**Background**

Furniture makers and keen amateurs join boards with oval wooden biscuits glued into crescent-shaped slots. We need a corded, hand-held biscuit joiner for them. The user lays it on the board, pushes, and a small saw blade plunges into the edge and withdraws. It will sell in the middle of the market, in Australia first.

**Goals**

- Slots 8, 10 and 12 mm deep for biscuits 0, 10 and 20, within 0.5 mm, chosen without measuring.
- A fence that sets the slot's centre anywhere from 6 to 35 mm below the board's face, and tilts to any angle from 0 to 90 degrees at every height.
- The released blade rests at least 3 mm inside the tool, also when the tool stands on its front.
- Plunging without cutting takes 20 to 50 N.
- Mass without cord at most 3 kg.

**Constraints**

- 40,000 a year, at a factory cost of at most 60 US dollars.
- Blade: the common 100 x 22 x 4 mm size, at 10,500 to 13,500 rpm without load.
- Supply: 240 V, at most 700 W, plug to AS/NZS 3112. Double insulated, to IEC 62841.
- Dust outlet for hoses that fit over 28 mm.
- Loads: 1.5 N m on the blade when it snags; 200 N of push at the end of the plunge; 150 N down on the handle; 150 N up against the fence, midway along its reach; 10 N m on the spindle, by hand, when the blade is changed.
- Works in fine wood dust. The user never oils it.

## Design

## What hand, board and blade ask for

The blade's edge rests 4 mm behind the front face. A deepest cut of 18 mm then needs a 22 mm stroke. The hand pushes above the guides, so the push also tips the moving head and the guides pinch. With guide friction µ, push height h above the guides and bearing spacing L, a spring force S costs the hand S / (1 − 2µh/L). This decides most of the layout.

| Question | Chosen | Weighed against it | Why that loses |
|---|---|---|---|
| Motor | lying behind the spindle, along the plunge | standing on the spindle | the motor is 172 mm long; a hand on its middle pushes about 95 mm above the guides, and 36 N of spring becomes 65 N (µ 0.1) |
| Guides | two steel rods, dry lined bushes | bare cast slideways | at µ 0.3 the same 36 N becomes 71 N, even with the motor lying |
| | | ball bushings | they run freer, but need seals against dust, and the cost aim rules them out |
| Fence tilt | plain hinge on two pins | curved tracks centred on the front edge | they would clear the base at every height, but need two accurate curved ways; the cost aim decides |
| Depth | turret with steps | sliding stop with a scale | it must be read and set each time |

## Sliding without jamming

Two 8 mm rods lie 45 mm each side of the centre and 35 mm below the motor's axis. Four 10 mm bushes sit in two sleeves of the carriage, 43 mm apart between centres. At the end of the plunge the depth stop meets a 200 N push at the barrel 21.5 mm lower and 45 mm to the right. This tips the head with 4.3 N m and twists it with 9 N m, together 10 N m, or 116 N on each rod. One such force alone, at the middle of the 93 mm span, would bend an 8 mm rod by 0.05 mm; a 6 mm rod would bend by 0.15 mm.

The return springs have 0.9 mm wire, a 12.2 mm mean diameter and 13 active coils: 81,500 × 0.9⁴ / (8 × 12.2³ × 13) = 0.28 N/mm each. Compressed 47.7 mm at rest, the pair gives 27 N, and 39 N at full stroke. The preload has to lift the head, estimated at 19 N, when the tool stands on its front. Shorter springs of 1 mm wire with 11 coils would give the same preload but end at 49 N, which costs the hand 59 N. At full stroke 18.1 mm is left for each spring, and its 15 coils close up at 13.5 mm.

## Depth in one click

A zinc turret on the right front post carries three steps, 5.7, 8 and 10 mm high. A screw on the carriage meets the chosen step, or the bare disc for the deepest cut. The cuts are 12.3, 10, 8 and 18 mm. A sprung ball holds each position. The screw trims all depths together. If it is backed off, two blocks on the deck stop the carriage 0.4 mm later.

## A fence that climbs and tilts

The fence slides on a tilt plate with dovetailed edges. A 12-tooth pinion on the height knob runs in a rack cast into the plate, and a jaw clamps the fence. Its underside travels from 5 to 40 mm above the blade's centre.

The plate hinges 24 mm above the sole, and a slotted quadrant passes under the angle knob. The 150 N on the fence acts 36 mm from the hinge: 5.4 N m, or 141 N at the clamp's 38 mm radius. With 1.5 N m on the knob, the M6 bolt pulls 1.5 / (0.2 × 0.006) = 1,250 N, and one face at µ 0.15 holds 188 N. A sprung ball clicks in at 0, 45 and 90 degrees.

## Turning the drive through a corner

The motor idles at 35,000 rpm. Bevel gears with 13 and 38 teeth bring this to 11,970 rpm. A snag of 1.5 N m puts 91 N on the teeth at their mean radius. The spindle runs in a ball bearing below and a needle bearing above. Two dowels and seats cut in one set-up keep the two castings' bearings in line.

For a blade change, a button pushes a sprung pin into a notch of the larger gear, 22.2 mm from the axis, where it takes 10 / 0.0222 = 450 N. The gear's 3 mm key then carries about 70 MPa in shear, with the press fit ignored, and presses on the gear's keyway with 2,000 / (1.2 × 7) = 240 MPa; the grade of sintered steel must be chosen for that.

## Air, chips and insulation

A fan behind the gear case draws air through the rear cover and over the motor, and blows it out at the gear head, away from the brushes. A scroll wall leads chips to a spout on the right, which slants 20 degrees up so that the hose stays off the board. A shutter travels over the spindle's slot. The barrel and rear cover are plastic, and 8 mm of air separates the commutator from the rear bearing.

## Pieces and processes

The bought rotor and field already weigh 0.8 kg, so the large castings are aluminium; zinc is about 2.4 times as dense.

| Pieces | Material | Process | What it asks of the shape |
|---|---|---|---|
| Base, blade cover, carriage, gear case, tilt plate, fence, jaw | aluminium A380 | die cast, seats machined | draft, cored bosses, stock on fits |
| Turret | zinc | die cast | detents open along the die's draw |
| Barrel, rear cover | PA6-GF30 V0 | moulded along the axis | slides for windows and vents |
| Handle, knobs, lock button, fan, switch link, cord clamp | PA6-GF30 | moulded, knobs and button over steel inserts | cored lobes, even walls |
| Baffle, slider, shutter | PA6 | moulded | open-and-shut shapes |
| Spout; cord guard | PP; TPE | moulded | a drawn core |
| Pads; bearing boot | rubber; NBR | die-cut; moulded | even thickness; a lip that strips off |
| Gears, inner flange | sintered steel | pressed; bores that need it ground | no undercuts |
| Spindle; outer flange | 16MnCr5; C45 | turned; spindle hardened and ground | thread relief |
| Rods; lock pin; height shaft | shaft steel; 23MnB4; C10C | ground bar; cold formed | plain steps |
| Retainers; springs | DC01; spring steel | stamped; coiled or bent | flat outlines; closed ends |

Bought: motor set, brushes, switch, capacitor, cord and plug, bearings, bushes, blade, key, pins, balls, circlips, nuts, washers and screws.

## Putting it together

1. Press fan, rear bearing and boot on the armature, then the front bearing with its retainer captive behind it.
2. Fit bushes, lower bearing, spindle and larger gear to the carriage.
3. Fit needle bearing and lock to the gear case. Hold the pinion and its nut inside while the armature is turned into them, and drive the retainer's screws through two holes in the fan.
4. Add the barrel with link, slider, field and baffle; then handle, greased carriage, brushes, switch, cord, rear cover and shutter.
5. Fit the turret, set the head on the base, turn in the depth screw, push the rods through sleeves and springs, each spring held at 35 mm in a half-round tool whose slotted ends are 2 mm thick, so that both fit the 40 mm gap, and lock them.
6. Fit blade, spout and cover, then tilt plate and fence. Adjust the depth screw and test the insulation.

## Check against the brief

| Target | Result | Verdict |
|---|---|---|
| Slots 8, 10, 12 ± 0.5 mm | 8, 10 and 12.3 mm; pads 0.3 mm proud can take off at most 0.3, which leaves 0.2 for the steps' tolerance, the bushes' play and the head's twist | not shown; these three must be added up, and the slots measured |
| Slot centre 6–35 mm | 5–40 mm | met |
| Tilt 0–90° at every height | 45° only from a setting of about 16 mm, 90° from about 20 mm; clearing the blade can take more | missed in part |
| Blade 3 mm inside | 4 mm | met; standing on its front, to be tested |
| Plunge 20–50 N | by the barrel 32 N at the start, 43 N at biscuit 20, 47 N at the deepest cut; by the grip about 88 N at biscuit 20 (µ 0.1) | by the barrel not shown, as 3 N to spare hangs on an assumed µ: to be measured; missed by the grip |
| 3 kg | about 2.7 kg | met |
| Blade size and speed | 100 x 22 x 4 mm, 11,970 rpm | met |
| 240 V, 700 W, plug | 240 V, 600 W, AS/NZS 3112 | met |
| Double insulation, IEC 62841 | two-core cord, plastic motor housing | to be tested |
| Hose over 28 mm | 28 mm outside | met |
| Loads | worked above only for teeth, key, angle clamp and rods | handle and height clamp to be worked out, all to be tested |
| Dust, no oiling | dry bushes, greased gear chamber | to be tested |
| 60 dollars at 40,000 a year | dry bushes, plain hinge and pressed gears serve it | not costed; pieces, tools and assembly must be, at that volume, before release |

Three weak spots come from my own choices and stay open:

- **Tilted fence.** At 90 degrees the fence's underside stands only (setting − 19) mm in front of the face, so lower down it meets the base; at 45 degrees it does so below about 16 mm. A low, tilted fence also lies in the blade's path. To clear the blade at tilt t, the setting must be at least 14.5 + (4.5 + depth) sin t − 12.5 cos t mm. No stop enforces this, and the manual can't. The hinge must move onto the height slide and swing the fence up, clear of blade and base at every height, with the height knob and the fence's clamp moved out of its way; room in front of the plunged head, the angle clamp and the cost have to be worked out.
- **Pushing by the grip.** The grip is 126 mm above the rods. Pushed there alone, biscuit 20 takes about 88 N, and the head jams at µ 0.17. The push belongs on the barrel. The handle must therefore stand on the base, where it can't push the head, on legs that clear the carriage's sleeves through the whole stroke; its fixing has to be worked out for the 150 N.
- **Spring force.** The preload must lift the head, which leaves the push by the barrel little to spare: above µ 0.13 the deepest cut takes more than 50 N, so the push must be measured. The thin wire is also stressed harder, to 840 MPa at full stroke against 770 MPa in 1 mm wire, with the coils' curvature ignored, so its fatigue life must be checked.

The hinge on the height slide and the handle on the base aren't in the model that follows yet; both changes must be in it before release.

design.py (build123d, millimetres) builds the pieces and their assembly, and ends with product, the parts list, where each made piece names the folder of its shop programs. Its other words: bodies: what moves as one, the first standing still; joins: how the copies of a body hold; joints: a tree, each at 0 in the pose drawn; after: joints that move first; holds_by: the pair that keeps a setting, or hand, or load; lifted: off the floor for this move; flexible: thin and springy; stops: copies that meet at the end of a range; couples: gears, screws, belts and cables; followers: pushed along until they touch; springs: their two ends; cables: drawn only; order: each copy with the way it comes from, and how far; show: about six seconds of the product at work; comes_out: pulls right out; limbs: a latch, tab or flap that bends as part of its piece; yearly: how many are made in a year; spec: the ratings, loads, sizes and flows of such a product; aside: pushed off its place meanwhile; tolerances: datums, sizes and fits that matter, by piece. Part 1 of 3:

FILE: design.py
"""Corded biscuit joiner, 600 W. The blade plunges toward -x; -y is the operator's left."""
from collections import namedtuple
from functools import cache
from math import acos, atan, atan2, cos, degrees, hypot, pi, radians, sin, tan

from build123d import *


CAST_DRAFT, MOULD_DRAFT, LEAST_DRAFT = 1.5, 1, 0.6
WALL = 2.5

# Base and blade cover: origin on the sole, in the middle of the front face
BASE_L, BASE_HALF, BASE_R = 135, 60, 8
SEAM_Z, DECK_Z, BASE_FRONT = 9, 18.5, 11.5
EAR_END, EAR_HALF, TONGUE_HALF = 19, 63, 49.5
BLADE_D, BLADE_BORE, BLADE_CUT, BLADE_BODY, BLADE_TEETH, BLADE_Z = 100, 22, 4, 3, 6, 9.5
SPINDLE_X, MOTOR_Z, STROKE = 54, 70, 22
SLOT_HALF, SLOT_H, PAD_W, PAD_T, PAD_PROUD = 43, 7, 15, 2, 0.3
PAD_Y = SLOT_HALF + PAD_W / 2
COVER_SCREWS = [(x, side * y) for x, y in ((17.5, 55), (120, 24)) for side in (-1, 1)]
PORT_X, PORT_Z, PORT_W, PORT_H, SPOUT_D, SPOUT_ANGLE = 100, 10, 26, 11.8, 28, 20
ROD_D, ROD_Y, ROD_Z, ROD_FROM, ROD_L, ROD_PLAY = 8, 45, 35, 12, 116, 0.05
BUSH_D, BUSH_L = 10, 10  # wrapped bushes to ISO 3547
POST_R, FRONT_POST, REAR_POST = 8, (12, 22), (115, 128)
SET_SCREW_X = sum(REAR_POST) / 2
HINGE_X, HINGE_Z, KNUCKLE_R, PIN_D, PIN_L = 4.5, 24, 4.5, 4, 16
KNUCKLES, LUGS = ((-54, -46), (38, 46)), ((-45.5, -38), (30, 37.5))

# Depth stop
TURRET_Z, TURRET_D, TURRET_T, STEP_R, BALL_D, DIMPLE = 56, 22, 3.8, 7.5, 3, 0.7
TURRET_X = FRONT_POST[1] - 1
DEPTHS = (STROKE - SPINDLE_X + BLADE_D / 2, 12.3, 10, 8)  # deepest cut, then biscuits 20, 10 and 0
DEPTH_SCREW_L, DETENT_R, DETENT_ANGLE, DETENT_DEPTH = 30, 6.5, 45, 6.8  # the detent lies between two steps, where its drill clears the rear post

# Tilt plate: origin on the hinge's axis
PLATE_LEFT, PLATE_RIGHT, PLATE_FOOT, PLATE_TOP, PLATE_T, PLATE_WEB = -57.5, 50, 5, 64, 8, 5
DOVETAIL, DOVETAIL_LAND = 30, 0.8
QUADRANT_R, QUADRANT_IN, QUADRANT_OUT, ARC_R, ARC_W, KNOB_ANGLE, TILT = 50.5, -60.5, -65.5, 38, 7, 71, 90
RACK_MODULE, RACK_TEETH, RACK_SHIFT, RACK_BACKLASH, RACK_DEPTH, RACK_FOOT = 0.8, 12, 0.3, 0.08, 5.8, 17
PRESETS, CLICK_R, CLICK_ANGLE, CLICK_BALL_D, CLICK_DEPTH = (0, 45, TILT), 46, 74, 5, 9.5  # angle detent
CLICK_HOLE_D, CLICK_HOLE_L, CLICK_DIMPLE = 3, 1.2, 0.5  # the quadrant's dimples, and how far the ball sinks into them

# Fence: origin in the middle of the edge between its back and its underside
FENCE_Z, FENCE_DROP, FENCE_RISE, INDEX_Z = 29.5, 15, 20, 68.5
FENCE_REACH, FENCE_HALF, FENCE_R, FENCE_H, FENCE_T, FENCE_RIGHT = 62.5, 62.5, 32, 58.5, 3.5, 56.5
GUSSET_Y, GUSSET_REACH, GUSSET_H, BEAD_Z, LIP_FOOT, LIP_H = 30.5, 44, 47, 48.5, 5.5, 5.5
HEIGHT_Y, HEIGHT_Z, HEIGHT_BOSS = -46, 33.5, 10.5
EJECTOR_MARKS = ((21, 15), (-57.5, 16.5), (48.5, 40), (-36.5, 39.5))
SHAFT_D, SHAFT_PLAY, SHAFT_FLOAT, SHAFT_LAND, PINION_BORE, PINION_T, WASHER_GAP = 6, 0.2, 0.25, 8, 5, 3.8, 0.9
LEAF_L, LEAF_W, LEAF_T, LEAF_R, LEAF_BEND, LEAF_FREE = 24, 2.3, 0.7, 4, 10, 6  # side spring; free, it is bent 6 degrees further
CLAMP_X, CLAMP_Z, LUG_IN, LUG_REACH, JAW_H, JAW_OUT = -9, 25.5, 52.5, 21.5, 24, 62.8
ANGLE_KNOB_R, HEIGHT_KNOB_R, LOCK_KNOB_R, LOCK_KNOB_LOBES, KNOB_T, KNOB_HUB = 14.5, 13, 14.5, 8, 7, 3.5
LOCK_KNOB_HUB, BOLT_L = 1.5, 20

# Gear head and motor: origin where the motor's axis crosses the spindle's
NOSE_X, NOSE_R, CASE_HALF, JOINT_Z = -26.5, 20, 30, -20
FLANGE_FRONT, FLANGE_BACK, FLANGE_HALF, FLANGE_SCREW = 46, 53, 36, 28
HOOD_HALF, HOOD_TOP, AIR_SLOTS = 20, 38.5, (26.8, 32.6)
HANDLE_X, PAD_HALF, LEG_OUT, GRIP_OUT, LEG_T, HANDLE_SEAT = 34, 34, 49, 57, 8, 44
CASE_SCREWS = [(x, side * y) for x, y in ((-18.5, 21), (20, 20)) for side in (-1, 1)]
DOWELS, DOWEL_D, DOWEL_L, DOWEL_FLOAT = [(-9, -26), (-9, 26)], 3, 8, 0.3
KEEL_RIBS, KEEL_REACH, SHUTTER_REACH, SHUTTER_HALF, SHUTTER_T = (-9, 0, 9), (NOSE_X + 1, 31), (-31.5, 34), 16, 1.2
SLEEVE = (8, REAR_POST[0] - SPINDLE_X + 0.1)
SLEEVE_Z, STOP_Z = ROD_Z - MOTOR_Z, TURRET_Z - STEP_R - MOTOR_Z
LOCK_R, LOCK_ANGLE, LOCK_TOP = 22.2, 57, 13
LOCK_FLOOR, LOCK_ROOF, LOCK_TRAVEL, LOCK_PIN_D, LOCK_WIRE = 3.4, -4, 3.5, 5, 0.8
LOCK_WALL_Y = 7.8  # the wall between the lock button and the bevel pinion, at the top of its draft

# Drive
MODULE, PINION_TEETH, CROWN_TEETH, SHIFT, FACE_WIDTH, BACKLASH = 1, 13, 38, 0.35, 5.5, 0.22
CHAMBER_R, CROWN_D, CROWN_HUB, CROWN_BOTTOM, CROWN_BACK, CROWN_TOP, CROWN_BORE = 24.5, 47, 18, -22, -13, -8.5, 10
KEY_W, KEY_L, KEY_SUNK = 3, 10, 1.8  # parallel key DIN 6885
SPINDLE_D, COLLAR_D, JOURNAL_D, SPINDLE_THREAD, COLLAR_FLATS, DOG_H = 12, 16, 6, 10, 13, 2
NEEDLE_D, NEEDLE_L = 10, 8  # needle bearing HK0608
SPINDLE_BEARING_Z, FRONT_BEARING_X, REAR_BEARING_X = -47, 26, 174
BEARINGS = {"6201": (12, 18.4, 32, 10), "608": (8, 12.5, 22, 7), "607": (7, 10.8, 19, 6)}  # bore, inner ring, outside, width
BOOT_SEAT, BOOT_D, BOOT_BORE, BOOT_L, BOOT_LIP = 24, 24.05, 18.6, 7, 1
RETAINER_T, SPINDLE_RETAINER, MOTOR_RETAINER = 1.2, (0, 20), (16.5, -13)
BLADE_FLANGE_D, INNER_FLANGE_T, OUTER_FLANGE_T, WRENCH_PINS = 36, 4, 4.5, 12
INNER_HUB_D, INNER_HUB_H, OUTER_HUB_D, OUTER_HUB_H = 19, 8.5, 14, 5.5
BLADE_TOP = BLADE_Z + BLADE_BODY / 2 - MOTOR_Z
BLADE_BOTTOM = BLADE_TOP - BLADE_BODY
PINION_TOE, PINION_NUT_H, MOTOR_SHAFT_D, FAN_SEAT, FAN_HUB = 13.5, 5, 10, 11, 8
FAN_X, FAN_D, FAN_T, FAN_H, FAN_BLADES, FAN_ACCESS = 51.5, 54, 3, 10, 12, 6.5
BAFFLE_D, BAFFLE_H, BAFFLE_L, BAFFLE_WALL = 66, 12, 26, 1.8
FIELD, FIELD_D, FIELD_FLATS, FIELD_BORE, FIELD_SCREW_Y, COIL_END = (92, 132), 54, 45, 34, 22.5, 11
COMMUTATOR, COMMUTATOR_D = (151, REAR_BEARING_X - 8), 22  # 8 mm of air lie between the live bars and the bearing
BRUSH_X, BRUSH_END, HOLDER_END, HOLDER_HALF, HOLDER_SCREW, HOLDER_TAB = 160, 23, 27.5, 3.5, (18.5, 9.5), 13

# Housing rows: x, width, height, corner radius, height of the middle
BARREL = [(FLANGE_BACK, 72, 72, 11, 0), (66, 71.5, 71.5, 11.5, 0), (79, 62, 64, 28.5, 0), (154, 60.5, 62.5, 27.7, 0)]
SEAM_X, TONGUE_X, BULKHEAD_X, COVER_END, BARREL_WALL, COVER_WALL = 136, 159, BARREL[-1][0], 260, 2.4, 2
REAR_COVER = [(SEAM_X - 1, 61, 63, 28, 0), (153, 60.6, 62.6, 27.8, 0), (175, 59.8, 61.8, 27.4, 0), (205, 57.5, 59.5, 26, 0), (235, 52, 53.5, 24, -1), (COVER_END, 45, 45, 20.5, -2.5)]
VENTS = [(168, 178, 205, 4.5, (-16.5, -8, 0.5, 9, 17.5)), (212, 212, 236, 4, (-14, -7, 0, 7, 15))]  # groove from, open from, to, width, heights
SHELF, SHELF_HALF, COVER_SCREW_Y, CLAMP_AT, CLAMP_SCREW_Y = (183.5, COVER_END - 5), 13, 9.8, 240, 7.5
CORD_Z, CORD_D, GUARD_D, GUARD_L = -12, 7, 16.5, 79
CLAMP_T, CORD_SQUEEZE = 5, 1.2
SLIDER_X, SWITCH_X, SWITCH_THROW, SWITCH_EAR, SWITCH_TOP, LINK_Z, LINK_T = 97, 197.5, 6, 10, 17, 24.8, 1.6
ROCK_X, ROCK, TOOTH, TOOTH_H = 5.5, 5, (-11.5, -9.5), 1  # the slider's fulcrum, its swing and its catch
CAPACITOR_AT, PLUG_AT = (226, -7.8), (490, 0, 10)


# Sketches and features that all pieces use
def polar(r, angle, u=0, v=0):
    return u + r * cos(radians(angle)), v + r * sin(radians(angle))


def lean(height, angle=CAST_DRAFT):
    return height * tan(radians(angle))


def poly(*points):
    """An outline through (u, v) or (u, v, corner radius)."""
    with BuildSketch() as sketch:
        Polygon(*(p[:2] for p in points), align=None)
        for u, v, r in (p for p in points if len(p) == 3 and p[2]):
            fillet(sketch.vertices().sort_by_distance((u, v, 0))[0], r)
    return sketch.face()


def rect(u0, u1, v0, v1, r=0):
    return poly((u0, v0, r), (u1, v0, r), (u1, v1, r), (u0, v1, r))


def centred(w, h, r=0, u=0, v=0):
    return rect(u - w / 2, u + w / 2, v - h / 2, v + h / 2, r)


def disc(d, u=0, v=0):
    return Face(Wire.make_circle(d / 2)).translate((u, v, 0))


def slot(a, b, w):
    with BuildSketch() as sketch:
        with Locations(Vector(a) / 2 + Vector(b) / 2):
            SlotCenterToCenter(hypot(b[0] - a[0], b[1] - a[1]), w, rotation=degrees(atan2(b[1] - a[1], b[0] - a[0])))
    return sketch.face()


def arc_slot(r, start, end, w, u=0, v=0):
    with BuildSketch() as sketch:
        SlotArc(Edge.make_three_point_arc(*(polar(r, a, u, v) for a in (start, (start + end) / 2, end))), w)
    return sketch.face()


def hexagon(flats):
    return poly(*(polar(flats / 3 ** 0.5, 60 * k) for k in range(6)))


def flatted(d, low, high):
    """A round with flats at v = low and v = high."""
    return (disc(d) & rect(-d, d, low, high)).face()


def across(axis, at):
    """The sketch plane square to an axis; its u and v are the other two axes in their order."""
    return {"x": Plane.YZ.offset(at), "y": Plane.XZ.offset(-at), "z": Plane.XY.offset(at)}[axis]


def prism(outline, axis, start, end, draft=0, radius=0):
    """The outline extruded along an axis from start to end, narrowing by draft, the edges of its end rounded to radius."""
    plane, way = across(axis, start), Vector(*(float(a == axis) for a in "xyz")) * (end - start)
    solid = Solid.extrude(plane * outline, way)
    sides = [f for f in solid.faces() if abs(f.normal_at().dot(way.normalized())) < 0.5]
    solid = solid.draft(sides, Plane(plane.origin, z_dir=way), draft) if draft else solid
    return solid.fillet(radius, solid.faces().sort_by(Axis(plane.origin, way))[-1].edges()) if radius else solid


def pad(*extrusion):
    add(prism(*extrusion))


def cut(*extrusion):
    add(prism(*extrusion), mode=Mode.SUBTRACT)


def trim(*extrusion):
    add(prism(*extrusion), mode=Mode.INTERSECT)


def turned(*profile):
    """A profile of (radius, z) revolved about z."""
    return Solid.revolve(Plane.XZ * poly(*profile), 360, Axis.Z)


def along(at, way):
    return Plane(at, z_dir=way).location


Bore = namedtuple("Bore", "at way d depth thread", defaults=[0])
PITCH = {3: 0.5, 4: 0.7, 5: 0.8, 6: 1, 8: 1.25}


def bore(holes):
    """Drilled and reamed holes; a tapped one has its major diameter over the length of its thread."""
    for at, way, d, depth, thread in holes:
        core = (d - PITCH[d]) / 2 if thread else d / 2
        mouth = [(d / 2, 0), (d / 2, thread), (core, thread)] if thread else [(core, 0)]
        add(along(at, way) * turned((0, 0), *mouth, (core, depth), (0, depth + core * tan(radians(20)))), mode=Mode.SUBTRACT)


def post(x0, x1, y, top):
    with BuildPart() as part:
        pad(rect(x0, x1, y - POST_R, y + POST_R), "z", DECK_Z - WALL, top, LEAST_DRAFT)
        fillet(part.edges().group_by(Axis.Z)[-1].filter_by(Axis.X), POST_R - 1)
    return part.part


# Base
ANGLE_KNOB_AT = polar(ARC_R, KNOB_ANGLE, HINGE_X, HINGE_Z)
CLICK_AT, CLICK_Y = polar(CLICK_R, CLICK_ANGLE, HINGE_X, HINGE_Z), QUADRANT_IN + CLICK_BALL_D / 2 - CLICK_DIMPLE - 0.05
DETENT_AT = polar(DETENT_R, DETENT_ANGLE - 90, ROD_Y, TURRET_Z)
ROD_BORES = [Bore((x, y, ROD_Z), (way, 0, 0), ROD_D, 15) for x, way in ((FRONT_POST[0], 1), (REAR_POST[1], -1)) for y in (-ROD_Y, ROD_Y)]
LUG_BORES = [Bore((HINGE_X, y, HINGE_Z), (0, way, 0), PIN_D + 0.1, 9) for y, way in ((LUGS[0][0], 1), (LUGS[1][1], -1))]
BASE_HOLES = [
    *(Bore((SET_SCREW_X, y, ROD_Z + POST_R + 0.5), (0, 0, -1), 4, 8.7, 7.2) for y in (-ROD_Y, ROD_Y)),
    Bore((*COVER_SCREWS[0], SEAM_Z), (0, 0, 1), 4, 10, 8.5),  # blind, under the quadrant post
    *(Bore((x, y, SEAM_Z), (0, 0, 1), 4, 12.5, 11) for x, y in COVER_SCREWS[1:]),
    Bore((ANGLE_KNOB_AT[0], QUADRANT_IN, ANGLE_KNOB_AT[1]), (0, 1, 0), 6, 16.5, 14.5),
    Bore((TURRET_X, ROD_Y, TURRET_Z), (-1, 0, 0), 4, 12.5, 11),
    Bore((TURRET_X, *DETENT_AT), (-1, 0, 0), BALL_D + 0.1, DETENT_DEPTH),
    Bore((CLICK_AT[0], QUADRANT_IN, CLICK_AT[1]), (0, 1, 0), CLICK_BALL_D + 0.1, CLICK_DEPTH),
]


SPOUT_AT = Pos(PORT_X, BASE_HALF - WALL / 2, PORT_Z) * Plane((0, 0, 0), x_dir=(-1, 0, 0), z_dir=(0, *polar(1, SPOUT_ANGLE))).location


def port(wider=0):
    """The spout's neck; top and bottom are crowned, for draft."""
    half, high, r = PORT_W / 2 + wider, PORT_H / 2 + wider, 4 + wider
    return poly((half, 0.2 - high, r), (half, high - 0.2, r), (0, high), (-half, high - 0.2, r), (-half, 0.2 - high, r), (0, -high))


def port_notch():
    """It slants with the spout, which therefore fits one way up only."""
    return (SPOUT_AT * prism(port(0.1), "z", -8, 8) & prism(rect(0, BASE_L, 0, MOTOR_Z), "y", BASE_HALF - WALL - 1, BASE_HALF + 1)).solid()


def quadrant_post_hollows():
    recess = poly((14.5, 21, 2), (34, 21, 4), (34, 40, 10), (24, 52, 4), (14.5, 52, 2))
    return [prism(recess, "y", QUADRANT_IN, -56.8, 20), prism(disc(4.6, *ANGLE_KNOB_AT), "y", QUADRANT_IN, -51, 2)]


def rod_cores(start, end):
    return [prism(disc(ROD_D - 0.6, y, ROD_Z), "x", start, end, MOULD_DRAFT) for y in (-ROD_Y, ROD_Y)]


def chamber_fittings(end):
    """The scroll that leads chips to the port, and the port itself, in base and cover alike."""
    scroll = BLADE_D / 2 + 4.5
    pad(arc_slot(scroll, -70, 12, WALL, SPINDLE_X), "z", end, SEAM_Z, 3)
    for angle, x, side in ((-70, 74, -1), (12, PORT_X + 19, 1)):
        pad(slot(polar(scroll, angle, SPINDLE_X), (x, side * (BASE_HALF - 1.7)), WALL - 0.3), "z", end, SEAM_Z, 3)
    add(port_notch(), mode=Mode.SUBTRACT)

@cache
def base_casting():
    roof = DECK_Z - WALL
    with BuildPart() as base:
        pad(poly((BASE_FRONT, -BASE_HALF), (BASE_L, -BASE_HALF, BASE_R), (BASE_L, BASE_HALF, BASE_R), (BASE_FRONT, BASE_HALF)), "z", SEAM_Z, DECK_Z, CAST_DRAFT)
        fillet(base.edges().group_by(Axis.Z)[-1].filter_by(lambda e: e.center().X > EAR_END), 3)
        for side in (-1, 1):
            pad(rect(BASE_FRONT, EAR_END, side * (EAR_HALF - 8), side * EAR_HALF, 1.5), "z", SEAM_Z, DECK_Z, CAST_DRAFT)
        cut(rect(BASE_FRONT + 3, BASE_L - WALL, WALL - BASE_HALF, BASE_HALF - WALL, BASE_R - WALL), "z", SEAM_Z, roof, 3, 1)  # blade chamber
        cut(rect(0, EAR_END, -TONGUE_HALF, TONGUE_HALF), "z", SEAM_Z, roof, 3)
        pad(rect(0.2, BASE_FRONT + 1, -TONGUE_HALF, TONGUE_HALF), "z", roof, DECK_Z)
        pad(rect(3.9, 6.4, -SLOT_HALF, SLOT_HALF, 0.5), "z", roof, BLADE_Z + SLOT_H / 2, 3)  # backs the bar over the blade slot
        chamber_fittings(roof)
        for x, y in COVER_SCREWS:
            pad(disc(8.6, x, y), "z", roof, SEAM_Z, CAST_DRAFT)
        cut(slot((SPINDLE_X - STROKE, 0), (SPINDLE_X, 0), INNER_HUB_D + 2), "z", roof, DECK_Z)
        stop = SPINDLE_X - STROKE - 4.5  # if the depth screw is backed off, the carriage's screw bosses meet these 0.4 past the stroke
        for side in (-1, 1):
            pad(rect(stop - 4, stop, side * (SPINDLE_RETAINER[1] - 0.2), side * 25, 0.5), "z", DECK_Z, DECK_Z + 4, CAST_DRAFT)
            pad(poly((124.5, SEAM_Z), (127, SEAM_Z), (125.75, SEAM_Z + 2.5)), "y", side * (BASE_HALF - 1), side * (BASE_HALF + 0.3))  # marks the blade's level
        for y, top in ((-ROD_Y, ROD_Z + POST_R), (ROD_Y, TURRET_Z + POST_R)):
            add(post(*FRONT_POST, y, top))
            add(post(*REAR_POST, y, ROD_Z + POST_R + 0.5))
        for y0, y1 in LUGS:
            with BuildPart(mode=Mode.PRIVATE) as lug:
                pad(poly((0.2, roof), (BASE_FRONT + 5, roof), (BASE_FRONT + 1, HINGE_Z + 4.2), (0.5, HINGE_Z + 4.2, 4.2)), "y", y0, y1)
                trim(rect(-5, 25, y0, y1), "z", roof, ROD_Z, LEAST_DRAFT)
            add(lug.part)
        # Quadrant post, with the index that the angle scale is read by
        with BuildPart(mode=Mode.PRIVATE) as upright:
            pad(poly((BASE_FRONT, SEAM_Z), (46, SEAM_Z), (45, 46, 20), (27, 72, 4), (BASE_FRONT + 1.3, 73, 1), (BASE_FRONT + lean(DECK_Z - SEAM_Z), DECK_Z)), "y", QUADRANT_IN, -53)
            index = polar(QUADRANT_R, KNOB_ANGLE, HINGE_X)[0]
            pad(poly((index - 3, 72), (index + 3, 71.5), (index, 76, 0.6)), "y", QUADRANT_IN, -53)
            trim(poly((-62, SEAM_Z), (WALL - BASE_HALF, SEAM_Z), (WALL - BASE_HALF - 0.4, roof), (-53.5, roof), (-55, 78), (-62, 78)), "x", 0, 50)
        add(upright.part)
        pad(rect(*FRONT_POST, -58, -48, 1), "z", DECK_Z, CLICK_AT[1] + 4, LEAST_DRAFT)
        for (x0, x1), y in ((ends, side * ROD_Y) for ends in (FRONT_POST, REAR_POST) for side in (-1, 1)):
            cut(centred(x1 - x0 - 5.4, 10, 1.5, (x0 + x1) / 2, y), "z", roof, ROD_Z - 7, 3, 0.6)
        for x, y in COVER_SCREWS:
            cut(disc(3, x, y), "z", SEAM_Z, DECK_Z - 1, 2)
        add([*quadrant_post_hollows(), *rod_cores(*FRONT_POST), *rod_cores(*REAR_POST[::-1])], mode=Mode.SUBTRACT)
    return base.part


@cache
def make_base():
    with BuildPart() as base:
        add(base_casting())
        cut(rect(TURRET_X, TURRET_X + 3, ROD_Y - 10, ROD_Y + 10), "z", TURRET_Z - TURRET_D / 2 - 1, MOTOR_Z)
        bore(ROD_BORES + LUG_BORES + BASE_HOLES)
    return base.part

def blade_slot():
    """Through the front wall; its ends are pockets for the pads, and a groove marks its middle."""
    floor = PAD_T - PAD_PROUD
    return [prism(centred(2 * (SLOT_HALF + PAD_W), SLOT_H, 0, 0, BLADE_Z), "x", -1, floor), prism(centred(2 * SLOT_HALF, SLOT_H, 0, 0, BLADE_Z), "x", floor, 4.5, 3),
            prism(poly((0.5, 0), (-0.5, 1), (-0.5, -1)), "z", 0, DECK_Z - WALL - 0.2)]


@cache
def make_blade_cover():
    front, block, wall = -0.6, BASE_FRONT - 0.4, 3.6
    with BuildPart() as cover:
        pad(poly((block, -BASE_HALF), (BASE_L, -BASE_HALF, BASE_R), (BASE_L, BASE_HALF, BASE_R), (block, BASE_HALF)), "z", SEAM_Z, 0, CAST_DRAFT)
        pad(rect(front, EAR_END, -EAR_HALF, EAR_HALF, 3), "z", SEAM_Z, 0, CAST_DRAFT)
        pad(poly((front, -EAR_HALF, 3), (block, -EAR_HALF), (block, EAR_HALF), (front, EAR_HALF, 3)), "z", SEAM_Z, DECK_Z, CAST_DRAFT)
        cut(rect(-2, EAR_END, -TONGUE_HALF - 0.4, TONGUE_HALF + 0.4), "z", DECK_Z, DECK_Z - WALL - 0.2)
        cut(rect(wall, EAR_END, -TONGUE_HALF - 0.4, TONGUE_HALF + 0.4), "z", DECK_Z - WALL - 0.2, WALL, CAST_DRAFT)
        cut(rect(BASE_FRONT + 3, BASE_L - WALL, WALL - BASE_HALF, BASE_HALF - WALL, BASE_R - WALL), "z", SEAM_Z, WALL, 3, 0.7)
        chamber_fittings(WALL)
        for x, y in COVER_SCREWS:
            pad(disc(9.2, x, y), "z", WALL, SEAM_Z, CAST_DRAFT)
            add(Pos(x, y) * turned((0, 0), (4.7, 0), (2.25, 2.45), (2.4, SEAM_Z), (0, SEAM_Z)), mode=Mode.SUBTRACT)
        add(blade_slot(), mode=Mode.SUBTRACT)
        cut(poly((0, 0.5), (-1, -0.5), (1, -0.5)), "x", 0, BASE_L)  # centre line on the sole
        for side in (-1, 1):
            cut(slot((6.5, side * 54), (6.5, side * 58), 4.5), "z", 0, DECK_Z - 3, 2)
            cut(disc(5, 6, side * 59), "z", DECK_Z, DECK_Z - 0.4)
        cut(rect(-2, 0, -70, 70), "z", 0, DECK_Z)  # the front face is square to the sole
    return cover.part


def make_pad():
    with BuildPart() as rubber:
        pad(centred(PAD_W - 0.1, SLOT_H - 0.1, 0.5), "z", 0, PAD_T)
    return rubber.part


SPOUT_NECK, SPOUT_CONE, SPOUT_L, SPOUT_WALL = 6, 24, 42, 1.6


@cache
def spout_body(wall=0):
    """For a 28 mm dust bag or hose. It slants up, so that the cuff stays above the sole."""
    neck, r = port(-wall).outer_wire(), SPOUT_D / 2 - wall - 0.3 * bool(wall)
    mouth = Wire([Edge.make_three_point_arc(*((edge @ t).normalized() * r for t in (0, 0.5, 1))) for edge in neck.order_edges()])
    with BuildPart() as body:
        add(Solid.make_loft([Pos(0, 0, SPOUT_NECK) * neck, Pos(0, 0, SPOUT_CONE) * mouth]))
        pad(Face(mouth), "z", SPOUT_CONE, SPOUT_L, -0.8 * bool(wall))
        pad(port(-wall), "z", SPOUT_NECK, -6, LEAST_DRAFT * bool(wall))
    return body.part


def make_dust_spout():
    upright, ear = Rot(SPOUT_ANGLE, 0, 0), centred(PORT_W + 5, 8)
    with BuildPart() as spout:
        add(spout_body())
        for z0, z1 in ((-4, -1.6), (1.4, 2.8)):  # ears, each side of the base's wall
            add(upright * prism(ear, "z", z0, z1))
        add(upright * prism(poly((-16, -2.8), (0, -3.1), (16, -2.8), (16, 60), (-16, 60)), "y", -50, 50), mode=Mode.INTERSECT)
        add(spout_body(SPOUT_WALL), mode=Mode.SUBTRACT)
    return spout.part


def make_guide_rod():
    """"""
    r = (ROD_D - ROD_PLAY) / 2
    with BuildPart() as rod:
        add(turned((0, 0), (r - 0.4, 0), (r, 0.4), (r, ROD_L - 0.4), (r - 0.4, ROD_L), (0, ROD_L)))
    return rod.part


def make_depth_turret():
    """The deepest cut stops on the disc, each biscuit size on a step."""
    with BuildPart() as turret:
        pad(disc(TURRET_D), "z", 0, TURRET_T, CAST_DRAFT)
        for k, depth in enumerate(DEPTHS):
            if k:
                step = poly((5, -2.5, 0.6), (10.3, -4.5, 1), (10.3, 4.5, 1), (5, 2.5, 0.6)) & disc(TURRET_D - 0.6)
                pad(step.face().rotate(Axis.Z, 90 * k), "z", TURRET_T, TURRET_T + DEPTHS[0] - depth, CAST_DRAFT)
            seat = BALL_D / 2 * 2 ** 0.5 - BALL_D / 2 + DIMPLE
            add(Pos(polar(DETENT_R, DETENT_ANGLE + 90 * k)) * turned((0, 0), (seat, 0), (0.3, seat - 0.3), (0, seat - 0.3)), mode=Mode.SUBTRACT)
        cut(disc(5.2), "z", 0, TURRET_T)
    return turret.part


# Gear teeth
def flank(radius, module, shift, backlash):
    """One involute flank from root to tip, as (half thickness, height above the pitch circle); pressure angle 20."""
    involute = lambda r: tan(a := acos(min(radius * cos(radians(20)) / r, 1))) - a
    half = (module * (pi / 2 + 2 * shift * tan(radians(20))) - backlash / 2) / 2 / radius + involute(radius)
    radii = [radius + module * (shift + h) for h in (-1.4, -0.6, 0.2, 1)]
    root, *face = [(r * sin(half - involute(r)), r * cos(half - involute(r)) - radius) for r in radii]
    return [(max(root[0], face[0][0] + 0.04), root[1]), *face]


def tooth(points, place):
    left, right = ([place(side * t, h) for t, h in points] for side in (-1, 1))
    return Wire([Edge.make_line(*left[:2]), Edge.make_three_point_arc(*left[1:]), Edge.make_line(left[3], right[3]),
                 Edge.make_three_point_arc(*right[:0:-1]), Edge.make_line(right[1], right[0]), Edge.make_line(right[0], left[0])])


CONE = MODULE * hypot(PINION_TEETH, CROWN_TEETH) / 2
KEY_FLOOR, KEY_Z = CROWN_BORE / 2 - KEY_SUNK, (CROWN_BOTTOM + CROWN_TOP) / 2


def bevel_point(teeth, mate, height, scale=1.0):
    """(radius, z) at a height above the pitch cone, whose apex is the origin."""
    cone = atan(teeth / mate)
    return scale * (CONE * sin(cone) + height * cos(cone)), scale * (height * sin(cone) - CONE * cos(cone))


def bevel_teeth(teeth, mate, shift, first=0):
    points = flank(CONE * teeth / mate, MODULE, shift, BACKLASH)
    section = lambda s: tooth(points, lambda t, h: Vector(bevel_point(teeth, mate, h, s)[0], s * t, bevel_point(teeth, mate, h, s)[1]))
    one = Solid.make_loft([section(0.6), section(1.15)], ruled=True)
    return [one.rotate(Axis.Z, first + 360 * k / teeth) for k in range(teeth)]


@cache
def make_crown_gear(stock=0):
    """Keyed and pressed on the spindle."""
    heel, toe = (bevel_point(CROWN_TEETH, PINION_TEETH, -MODULE * (1.25 + SHIFT), s) for s in (1.1, 0.62))
    outer = MODULE * CROWN_TEETH / 2
    inner = outer * (1 - FACE_WIDTH / CONE)
    with BuildPart() as gear:
        add(turned((toe[0], CROWN_BACK), (heel[0], CROWN_BACK), heel, toe))
        add(bevel_teeth(CROWN_TEETH, PINION_TEETH, -SHIFT))
        add(turned((inner - 0.7, CROWN_TOP), (outer + 0.3, CROWN_TOP), (outer - 0.5, -3), (inner + 0.3, -3)), mode=Mode.INTERSECT)
        pad(crown_outline(), "z", CROWN_BACK, CROWN_TOP)
        pad(disc(CROWN_HUB), "z", CROWN_BOTTOM, CROWN_BACK)
        cut(crown_bore(stock), "z", CROWN_BOTTOM, 0)
    return gear.part


def crown_outline():
    return (disc(CROWN_D) - [slot((LOCK_R, 0), (CROWN_D, 0), LOCK_PIN_D + 0.4).rotate(Axis.Z, LOCK_ANGLE + 120 * k) for k in range(3)]).face()


def crown_bore(stock):
    return (disc(CROWN_BORE - 2 * stock) + centred(KEY_W + 0.05, KEY_W + 0.4, 0.15, 0, KEY_FLOOR + KEY_W / 2)).face()


def pinion_bore():
    return flatted(PINION_BORE + 0.06, 0.47 - PINION_BORE / 2, PINION_BORE)


@cache
def make_bevel_pinion():
    """Its bore has a flat, and a nut draws its hub against the bearing."""
    heel, toe = (bevel_point(PINION_TEETH, CROWN_TEETH, -MODULE * (1.25 - SHIFT), s) for s in (1.1, 0.62))
    back = -MODULE * CROWN_TEETH / 2
    with BuildPart() as gear:
        add(turned((0, heel[1]), heel, toe, (0, toe[1])))
        add(bevel_teeth(PINION_TEETH, CROWN_TEETH, SHIFT, 90))
        trim(disc(20), "z", back, -PINION_TOE)
        pad(disc(10), "z", -FRONT_BEARING_X, back)
        cut(pinion_bore(), "z", -FRONT_BEARING_X, 0)
    return gear.part


@cache
def make_height_pinion():
    """"""
    radius = RACK_MODULE * RACK_TEETH / 2
    one = Face(tooth(flank(radius, RACK_MODULE, RACK_SHIFT, RACK_BACKLASH), lambda t, h: Vector(radius + h, t)))
    with BuildPart() as gear:
        pad(disc(2 * (radius - RACK_MODULE * (1.25 - RACK_SHIFT))), "z", 0, PINION_T)
        add([prism(one.rotate(Axis.Z, 360 * k / RACK_TEETH), "z", 0, PINION_T) for k in range(RACK_TEETH)])
        cut(pinion_bore(), "z", 0, PINION_T)
    return gear.part


# Tilt plate, fence and their knobs
def dovetail(x):
    """How far an edge of the tilt plate has fallen back, x behind its front face."""
    return lean(x - DOVETAIL_LAND, DOVETAIL)


KNUCKLE_BORES = [Bore((0, y, 0), (0, way, 0), PIN_D, 9) for y, way in ((KNUCKLES[0][0], 1), (KNUCKLES[1][1], -1))]
DIMPLES = [Bore((x, QUADRANT_IN, z), (0, -1, 0), CLICK_HOLE_D, CLICK_HOLE_L) for x, z in (polar(CLICK_R, CLICK_ANGLE - a) for a in PRESETS)]
TILT_WINDOW, QUADRANT_ROOT = (-24, -6, 18, 54, 3), (LIP_H + 0.8 - HINGE_X, BASE_FRONT - 0.5 - HINGE_X)


def tilt_plate_pockets():
    """All that is sunk into the front face: the rack's groove with its tooth gaps, pockets and the window."""
    front, pitch = -HINGE_X, pi * RACK_MODULE
    line = HEIGHT_Y - RACK_MODULE * (RACK_TEETH / 2 + RACK_SHIFT)
    tip, root, mesh = line + RACK_MODULE, line - 1.25 * RACK_MODULE, FENCE_Z + HEIGHT_Z - HINGE_Z
    half = lambda y: pitch / 4 + RACK_BACKLASH / 4 - lean(line - y, 20)
    gap = poly((root, -half(root)), (tip + 0.2, -half(tip + 0.2)), (tip + 0.2, half(tip + 0.2)), (root, half(root)))
    return [
        prism(rect(tip, HEIGHT_Y + 6.4, RACK_FOOT, PLATE_TOP + 3, 1.5), "x", front, front + RACK_DEPTH, LEAST_DRAFT),
        *(prism(gap.translate((0, mesh + k * pitch)), "x", front, front + PINION_T + 0.4, LEAST_DRAFT) for k in range(-7, 11)),
        *(prism(rect(y0, y1, 25, 54, 3), "x", front, front + 3, 5, 1) for y0, y1 in ((1.5, 15), (22, 41))),
        prism(rect(*TILT_WINDOW), "x", front, front + PLATE_WEB, CAST_DRAFT),
    ]


def knuckle_sides(y0, y1):
    return prism(rect(y0, y1, -12, 12), "x", -HINGE_X, KNUCKLE_R, LEAST_DRAFT)


def outside_quadrant():
    """All that lies left of the quadrant's inner face, which has draft."""
    edge = [(x, QUADRANT_IN - lean(x - QUADRANT_ROOT[1], LEAST_DRAFT)) for x in (QUADRANT_ROOT[1], 90)]
    return prism(poly((-HINGE_X, -120), (90, -120), *edge[::-1], (-HINGE_X, QUADRANT_IN)), "z", -60, 100)


@cache
def quadrant():
    front, end = QUADRANT_ROOT[0], KNOB_ANGLE - TILT
    with BuildPart() as part:
        rim = disc(2 * QUADRANT_R) & poly((front, 1), (14, 1, 5), (28, -21, 8), (60, -21), (60, 60), (front, 60))
        rim = rim.face().fillet_2d(9, [rim.vertices().group_by(Axis.Y)[0].sort_by(Axis.X)[-1]])
        pad(rim, "y", QUADRANT_IN, QUADRANT_OUT, CAST_DRAFT)
        cut(arc_slot(ARC_R, end + 0.6, KNOB_ANGLE - 0.6, ARC_W), "y", QUADRANT_OUT, QUADRANT_IN, CAST_DRAFT)
        cut(poly((8, 7, 3), (16, 7, 3), (24.5, -8, 3), (30, -3, 3), (27.5, 2, 2), (27.5, 10, 2), (24, 12, 2), (22, 19, 4), (8, 27, 3)), "y", QUADRANT_OUT, QUADRANT_IN, 3)
        # Angle scale: a tick every 5 degrees on the face and every degree on the rim; the index of the height scale
        face = [rect(QUADRANT_R - (3 if a % 15 else 5), 52, -0.25, 0.25).rotate(Axis.Z, KNOB_ANGLE - a) for a in range(0, TILT + 1, 5)]
        rim = [poly((QUADRANT_R - 0.35, 0), (50.7, -0.35), (50.7, 0.35)).rotate(Axis.Z, KNOB_ANGLE - a) for a in range(TILT + 1)]
        index = poly((0, 0), (3.5, -1.3), (3.5, 1.3)).translate((front + 0.9, INDEX_Z - HINGE_Z))
        for marks, y in (([*face, index], QUADRANT_OUT + 0.3), (rim, QUADRANT_IN)):
            add([prism(mark, "y", QUADRANT_OUT, y) for mark in marks], mode=Mode.SUBTRACT)
        add(outside_quadrant(), mode=Mode.INTERSECT)
    return part.part


@cache
def tilt_plate_casting():
    front, back, (root, end) = -HINGE_X, PLATE_T - HINGE_X, QUADRANT_ROOT
    with BuildPart() as plate:
        ramp = [(PLATE_RIGHT - 1.5, PLATE_FOOT), (PLATE_RIGHT, PLATE_FOOT + 4)]  # leads the fence's lower lip on
        pad(poly((PLATE_LEFT, PLATE_FOOT, 1), *ramp, (PLATE_RIGHT, PLATE_TOP, 1), (PLATE_LEFT, PLATE_TOP, 1)), "x", front, back, CAST_DRAFT)
        fall = dovetail(PLATE_T)
        trim(poly((front, PLATE_LEFT + dovetail(0)), (back, PLATE_LEFT + fall), (back, PLATE_RIGHT - fall), (front, PLATE_RIGHT - dovetail(0))), "z", 0, PLATE_TOP)
        cut(rect(-35, 42, 0, PLATE_TOP - 3.5, 3), "x", back, front + PLATE_WEB, 3, 1)
        for y0, y1 in KNUCKLES:
            outline = disc(2 * KNUCKLE_R) + poly((front, 0), (KNUCKLE_R, 0), (back, PLATE_FOOT + 2), (front, PLATE_FOOT + 2))
            add(prism(outline.face(), "y", y0, y1) & knuckle_sides(y0, y1))
        with BuildPart(mode=Mode.PRIVATE) as bridge:
            pad(rect(QUADRANT_IN - 2, -50, PLATE_FOOT + 0.5, QUADRANT_R - 1.3), "x", root - 1, end, CAST_DRAFT)
            trim(poly((root - 0.2, -50), (root, QUADRANT_IN), (root, QUADRANT_IN - 2), (end, QUADRANT_IN - 2), (end, -50)), "z", 0, PLATE_TOP)
        add(bridge.part)
        add(quadrant())
        add(tilt_plate_pockets(), mode=Mode.SUBTRACT)
        cut(poly((0, PLATE_TOP - 0.8), (1, PLATE_TOP + 0.2), (-1, PLATE_TOP + 0.2)), "x", front, back)
    return plate.part


@cache
def make_tilt_plate():
    with BuildPart() as plate:
        add(tilt_plate_casting())
        bore(KNUCKLE_BORES + DIMPLES)
    return plate.part


HEIGHT_BORE = Bore((-HEIGHT_BOSS, HEIGHT_Y, HEIGHT_Z), (1, 0, 0), SHAFT_D, HEIGHT_BOSS + 1)
CLAMP_BORE = Bore((CLAMP_X, FENCE_RIGHT, CLAMP_Z), (0, -1, 0), 5.5, 5)
SIGHT_SLOT = ((-39.5, 0), (-16, 0), 9)
LEAF_Y, LEAF_BOW = HEIGHT_Y + (SHAFT_D - SHAFT_PLAY) / 2, lean(LEAF_L / 2, LEAF_BEND / 2)


def leaf_pocket():
    """In the fence's back, beside the height shaft."""
    return prism(rect(LEAF_Y - 1.2, LEAF_Y + LEAF_T + LEAF_BOW + 0.05, HEIGHT_Z - LEAF_L / 2 - 0.6, HEIGHT_Z + LEAF_L / 2 + 0.6, 0.5), "x", 0, -LEAF_W - 0.1, MOULD_DRAFT)

def make_side_spring():
    """Presses the pinion into the rack, and so holds the fence's left lip square against the tilt plate's edge."""
    half = LEAF_L / 2
    with BuildPart() as leaf:
        pad(poly((-half, LEAF_BOW), (0, 0, LEAF_R + LEAF_T), (half, LEAF_BOW), (half, LEAF_BOW + LEAF_T), (0, LEAF_T, LEAF_R), (-half, LEAF_BOW + LEAF_T)), "y", -LEAF_W / 2, LEAF_W / 2)
    return leaf.part


@cache
def fence_casting():
    root, tip, narrow = 4.2, 3.2, FENCE_HALF - lean(FENCE_REACH, MOULD_DRAFT)
    with BuildPart() as fence:
        pad(poly((0, -FENCE_HALF), (0, FENCE_HALF), (-FENCE_REACH, narrow, FENCE_R), (-FENCE_REACH, -narrow, FENCE_R)), "z", 0, 12)
        trim(poly((0, 0), (0, 11), (-FENCE_T, 11), (-FENCE_T, root, 5), (-FENCE_REACH - 1, tip), (-FENCE_REACH - 1, 0)), "y", -70, 70)
        top = fence.faces().filter_by(lambda face: face.normal_at().Z > 0.9).sort_by(SortBy.AREA)[-1]
        fillet(top.edges().sort_by(Axis.X)[:-1], 1.2)
        cut(rect(FENCE_RIGHT, 70, root, 12), "x", 0, -20)
        with BuildPart(mode=Mode.PRIVATE) as upright:
            pad(rect(-FENCE_HALF, FENCE_RIGHT, root - 1, FENCE_H), "x", 0, -FENCE_T, MOULD_DRAFT)
            fillet(upright.faces().sort_by(Axis.X)[0].edges().sort_by(Axis.Z)[-1], 2.5)
        add(upright.part)
        bead = slot((1.3 - FENCE_HALF, BEAD_Z), (FENCE_RIGHT - 1.3, BEAD_Z), 4.6)  # it runs round both ends
        pad(bead, "x", -FENCE_T, -FENCE_T - 2.5, 15)
        pad(bead, "x", -FENCE_T, 0, -MOULD_DRAFT)
        for side in (-1, 1):
            with BuildPart(mode=Mode.PRIVATE) as gusset:
                pad(poly((-1, 1), (-1, GUSSET_H), (-FENCE_T - 1, GUSSET_H), (-GUSSET_REACH - 2, 1)), "y", side * GUSSET_Y - 2, side * GUSSET_Y + 2)
                trim(centred(3.6, 2 * FENCE_H, 0, side * GUSSET_Y), "x", 0, -FENCE_REACH, MOULD_DRAFT)
            add(gusset.part)
        cut(rect(-24, 24, 21, BEAD_Z - 3, 6), "x", -FENCE_T, 0, 3)
        cut(slot(*SIGHT_SLOT), "z", 0, root + 1, 3)
        cut(poly((0, tip - 0.6), (1.3, tip + 0.7), (-1.3, tip + 0.7)), "x", -FENCE_REACH, SIGHT_SLOT[0][0])
        pad(disc(15, HEIGHT_Y, HEIGHT_Z), "x", -FENCE_T, -HEIGHT_BOSS, 4)
        cut(disc(SHAFT_D - 0.6, HEIGHT_Y, HEIGHT_Z), "x", -HEIGHT_BOSS, 0, 2)
        add(leaf_pocket(), mode=Mode.SUBTRACT)
        for y, z in EJECTOR_MARKS:
            cut(disc(5, y, z), "x", -FENCE_T, 0.25 - FENCE_T)
        # Lips round the tilt plate's edges; the jaw lies between the right ones, which have ramps there
        with BuildPart(mode=Mode.PRIVATE) as lip:
            pad(rect(-FENCE_HALF, PLATE_LEFT + dovetail(LIP_H), LIP_FOOT, FENCE_H), "x", 0, LIP_H, CAST_DRAFT)
            trim(poly((0, LIP_FOOT), (LIP_H, LIP_FOOT + 4), (LIP_H, FENCE_H), (0, FENCE_H)), "y", -70, 0)
            notch = poly((LIP_H - 0.35, 0), (LIP_H + 0.1, -0.4), (LIP_H + 0.1, 0.4))  # height scale, in millimetres
            ticks = [(notch.translate((0, INDEX_Z - FENCE_Z - rise)), 1.5 if rise % 5 else 3) for rise in range(-FENCE_DROP, FENCE_RISE + 1)]
            add([prism(tick, "y", -FENCE_HALF, length - FENCE_HALF) for tick, length in ticks], mode=Mode.SUBTRACT)
        add(lip.part)
        for side, far in ((-1, LIP_FOOT), (1, FENCE_H)):
            near, inner = CLAMP_Z + side * (JAW_H / 2 + 0.3), PLATE_RIGHT + 0.5
            pad(poly((inner, far), (FENCE_RIGHT, far), (FENCE_RIGHT, near), (inner + 1.5, near), (inner, near + side * 4)), "x", 0, FENCE_T, CAST_DRAFT)
        # Clamp lug: two low ribs hold the nut
        with BuildPart(mode=Mode.PRIVATE) as lug:
            pad(rect(LUG_IN, FENCE_RIGHT, CLAMP_Z - JAW_H / 2, CLAMP_Z + JAW_H / 2), "x", -FENCE_T, -LUG_REACH, LEAST_DRAFT)
            for side in (-1, 1):
                pad(rect(43, LUG_IN + 1, CLAMP_Z + side * 7.5, CLAMP_Z + side * 10), "x", -FENCE_T, -LUG_REACH, LEAST_DRAFT)
                pad(rect(LUG_IN - 2.5, LUG_IN + 1, CLAMP_Z + side * 4.05, CLAMP_Z + side * 8.5), "x", -FENCE_T, -LUG_REACH, LEAST_DRAFT)
            trim(jaw_outline(0).translate((CLAMP_X, CLAMP_Z)), "y", 40, 60)
        add(lug.part)
    return fence.part


@cache
def make_fence():
    with BuildPart() as fence:
        add(fence_casting())
        cut(poly((0, PLATE_LEFT + dovetail(0)), (LIP_H + 1, PLATE_LEFT + dovetail(LIP_H + 1)), (LIP_H + 1, -50), (0, -50)), "z", 0, FENCE_H)
        bore([HEIGHT_BORE, CLAMP_BORE])
        cut(slot((HEIGHT_Y - SHAFT_FLOAT, HEIGHT_Z), (HEIGHT_Y + SHAFT_FLOAT, HEIGHT_Z), SHAFT_D), "x", 0, SHAFT_LAND - HEIGHT_BOSS)  # lets the pinion follow the rack
    return fence.part


def jaw_outline(back):
    front = -LUG_REACH - CLAMP_X
    return poly((front, -JAW_H / 2, 9), (back - CLAMP_X, -JAW_H / 2, 1), (back - CLAMP_X, JAW_H / 2, 1), (front, JAW_H / 2, 9))

def make_clamp_jaw():
    """Origin on the bolt, in the outer face. The heel bears on the lug, the hook on the tilt plate's dovetail."""
    inner, heel = FENCE_RIGHT + 0.8 - JAW_OUT, FENCE_RIGHT - lean(LUG_REACH - 3 - FENCE_T, LEAST_DRAFT) - JAW_OUT
    hook = [(x - CLAMP_X, PLATE_RIGHT - dovetail(x) - JAW_OUT) for x in (1.5, LIP_H - 1)]
    with BuildPart() as jaw:
        pad(jaw_outline(LIP_H + 0.5), "y", 0, hook[1][1], CAST_DRAFT)
        trim(poly((-20, 0), (-20, heel), (3 - LUG_REACH - CLAMP_X, heel), (3.5 - LUG_REACH - CLAMP_X, inner), (hook[0][0] - 0.7, inner), *hook, (20, hook[1][1]), (20, 0)), "z", -JAW_H, JAW_H)
        cut(disc(5.5), "y", 0, inner, -3)
    return jaw.part


def lobed(lobes, tip, valley, flat):
    """A knob's outline: round tips 2 x flat degrees wide, with scoops between them."""
    half = 180 / lobes
    with BuildSketch() as sketch:
        with BuildLine():
            for a in (2 * half * k for k in range(lobes)):
                ThreePointArc(polar(tip - 1, a - flat), polar(tip, a), polar(tip - 1, a + flat))
                ThreePointArc(polar(tip - 1, a + flat), polar(valley, a + half), polar(tip - 1, a + 2 * half - flat))
        make_face()
        fillet(sketch.vertices(), 1.5)
    return sketch.face()


def knob(outline, hub_d, pockets, insert, hub=KNOB_HUB):
    """Origin in the hub's face. The lobes are cored from behind, and the hub is moulded round its insert."""
    with BuildPart() as part:
        pad(outline, "z", hub, hub + KNOB_T, 2)
        fillet(part.edges().group_by(Axis.Z)[-1], 0.8)
        for pocket in pockets:
            cut(pocket, "z", hub, hub + KNOB_T - WALL, MOULD_DRAFT, 0.5)
        pad(disc(hub_d), "z", hub + KNOB_T - WALL, 0, MOULD_DRAFT)
        add(insert, mode=Mode.SUBTRACT)
    return part.part


def star_knob(r, hub_d, insert):
    pocket = poly((hub_d / 2 + 0.1, -3.7, 0.8), (r - 2.2, -1.2, 0.8), (r - 2.2, 1.2, 0.8), (hub_d / 2 + 0.1, 3.7, 0.8))
    return knob(lobed(4, r, 0.64 * r, 11), hub_d, [pocket.rotate(Axis.Z, 90 * k) for k in range(4)], insert)


def knob_bolt(d, hub=KNOB_HUB):
    return Pos(0, 0, hub + 0.5) * make_hex_bolt(d, BOLT_L)


def make_angle_knob():
    return star_knob(ANGLE_KNOB_R, 14, knob_bolt(6))


def make_height_knob():
    return star_knob(HEIGHT_KNOB_R, 11, make_height_shaft())


def make_lock_knob():
    return knob(lobed(LOCK_KNOB_LOBES, LOCK_KNOB_R, LOCK_KNOB_R - 2.1, 11), 13, [disc(2 * LOCK_KNOB_R - 7.5)], knob_bolt(5, LOCK_KNOB_HUB), LOCK_KNOB_HUB)


SHAFT_KNURLED, SHAFT_TIP, CLIP_GROOVE, CLIP_T = 8, 3.85, 3.2, 0.6
PINION_FACE = -WASHER_GAP - HEIGHT_BOSS - 0.02  # the spring washer draws the pinion against the fence's back
SHAFT_SHOULDER, SHAFT_CLIP = PINION_FACE + 0.3, PINION_FACE - PINION_T
SHAFT_END = SHAFT_CLIP - CLIP_T - 0.9


@cache
def make_height_shaft():
    """Knurled where the knob is moulded on."""
    r, small, groove = (SHAFT_D - SHAFT_PLAY) / 2, PINION_BORE / 2 - 0.05, CLIP_GROOVE / 2
    with BuildPart() as shaft:
        add(turned((0, SHAFT_END), (SHAFT_TIP / 2, SHAFT_END), (SHAFT_TIP / 2, SHAFT_CLIP - CLIP_T - 0.05), (groove, SHAFT_CLIP - CLIP_T - 0.05), (groove, SHAFT_CLIP),
                   (small, SHAFT_CLIP), (small, SHAFT_SHOULDER), (r, SHAFT_SHOULDER), (r, SHAFT_KNURLED), (0, SHAFT_KNURLED)))
        cut(rect(-4, 4, -4, 0.5 - small), "z", SHAFT_END, SHAFT_SHOULDER)
    return shaft.part


# Gear head
LOCK_AT = polar(LOCK_R, LOCK_ANGLE)
MOTOR_RETAINER_X = FRONT_BEARING_X + BEARINGS["608"][3]
MOTOR_RETAINER_SCREWS = [(side * MOTOR_RETAINER[0], side * MOTOR_RETAINER[1]) for side in (-1, 1)]
RETAINER_ANGLE = degrees(atan2(*MOTOR_RETAINER[::-1]))
FLANGE_SCREWS = [(y * FLANGE_SCREW, z * FLANGE_SCREW) for z in (1, -1) for y in (-1, 1)]
CASE_HOLES_BELOW = [Bore((x, y, JOINT_Z), (0, 0, 1), 4, 13.2, 11) for x, y in CASE_SCREWS]
CASE_HOLES_BEHIND = [Bore((MOTOR_RETAINER_X, y, z), (-1, 0, 0), 3, 7, 5.5) for y, z in MOTOR_RETAINER_SCREWS]
HANDLE_HOLES = [Bore((HANDLE_X, side * PAD_HALF, 0), (0, -side, 0), 8, 16, 14) for side in (-1, 1)]
NEEDLE_BORE = Bore((0, 0, -NEEDLE_L / 2), (0, 0, 1), NEEDLE_D - 0.02, NEEDLE_L + 1)  # R6, as a drawn cup needs in light alloy
CASE_DOWELS, CARRIAGE_DOWELS = ([Bore((x, y, JOINT_Z), (0, 0, way), DOWEL_D, DOWEL_L / 2 + 0.8) for x, y in DOWELS] for way in (1, -1))
DOWEL_SLOT = [(DOWELS[1][0], DOWELS[1][1] + side * DOWEL_FLOAT) for side in (-1, 1)]  # points at the other dowel, and takes up the scatter of their distance
LOCK_BORE = Bore((*LOCK_AT, LOCK_ROOF), (0, 0, 1), LOCK_PIN_D, LOCK_FLOOR - LOCK_ROOF + 1)
DOME = [(-23.5, 9, -3.6, 0.3), (-21.5, 14.5, 0.3, 0.6), (-17.5, 19.3, 2.8, 1), (-9, 22.4, 5.4, 1.5), (3, 23.6, 9, 3), (13, 24.3, 12, 4.5), (23, 24.8, 14.7, 6), (33, 25, 17.2, 7.3)]  # x, half width, height of the edge, crown


def flange_front(z):
    return FLANGE_FRONT + lean(abs(z - JOINT_Z), LEAST_DRAFT)


@cache
def dome(wall=0):
    sections = []
    for k, (x, half, edge, crown) in enumerate(DOME):
        foot, half, edge = -12, half - wall, edge - wall
        side = half - lean(edge - foot, 8) + 1
        top = Edge.make_three_point_arc((-side, edge), (0, edge + crown), (side, edge))
        face = Face(Wire([top, *Wire.make_polygon([(side, edge), (half + 1, foot), (-half - 1, foot), (-side, edge)], close=False).edges()]))
        sections.append(across("x", x + wall * (k < 3)) * face.fillet_2d(5 - wall, face.vertices().group_by(Axis.Y)[-1]).outer_wire())
    return Solid.make_loft(sections, ruled=bool(wall))


def hood(wall=0):
    """Over the fan; with a wall, the air duct inside it."""
    half, wires = HOOD_HALF - wall, []
    for x, z, narrow in ((24, 12, 0), (41.5, HOOD_TOP + 1, 0.8)):
        a, b = (x + 1.2 * wall + 2.2, narrow - half, z), (x + 1.2 * wall + 2.2, half - narrow, z)
        wires.append(Wire([Edge.make_three_point_arc(a, (x + 1.2 * wall, 0, z), b), *Wire.make_polygon([b, (FLANGE_BACK, b[1] + wall / 6, z), (FLANGE_BACK, a[1] - wall / 6, z), a], close=False).edges()]))
    with BuildPart() as part:
        add(Solid.make_loft(wires, ruled=True))
        trim(disc(180, 0, HOOD_TOP - 1.5 * wall - 90), "x", FLANGE_BACK, 20, MOULD_DRAFT * bool(wall))
    return part.part


@cache
def air_slots():
    return [prism(arc_slot(90, 80.5, 99.5, 2.8, 0, z - 90), "x", HANDLE_X + 8, 26, 1) for z in AIR_SLOTS]
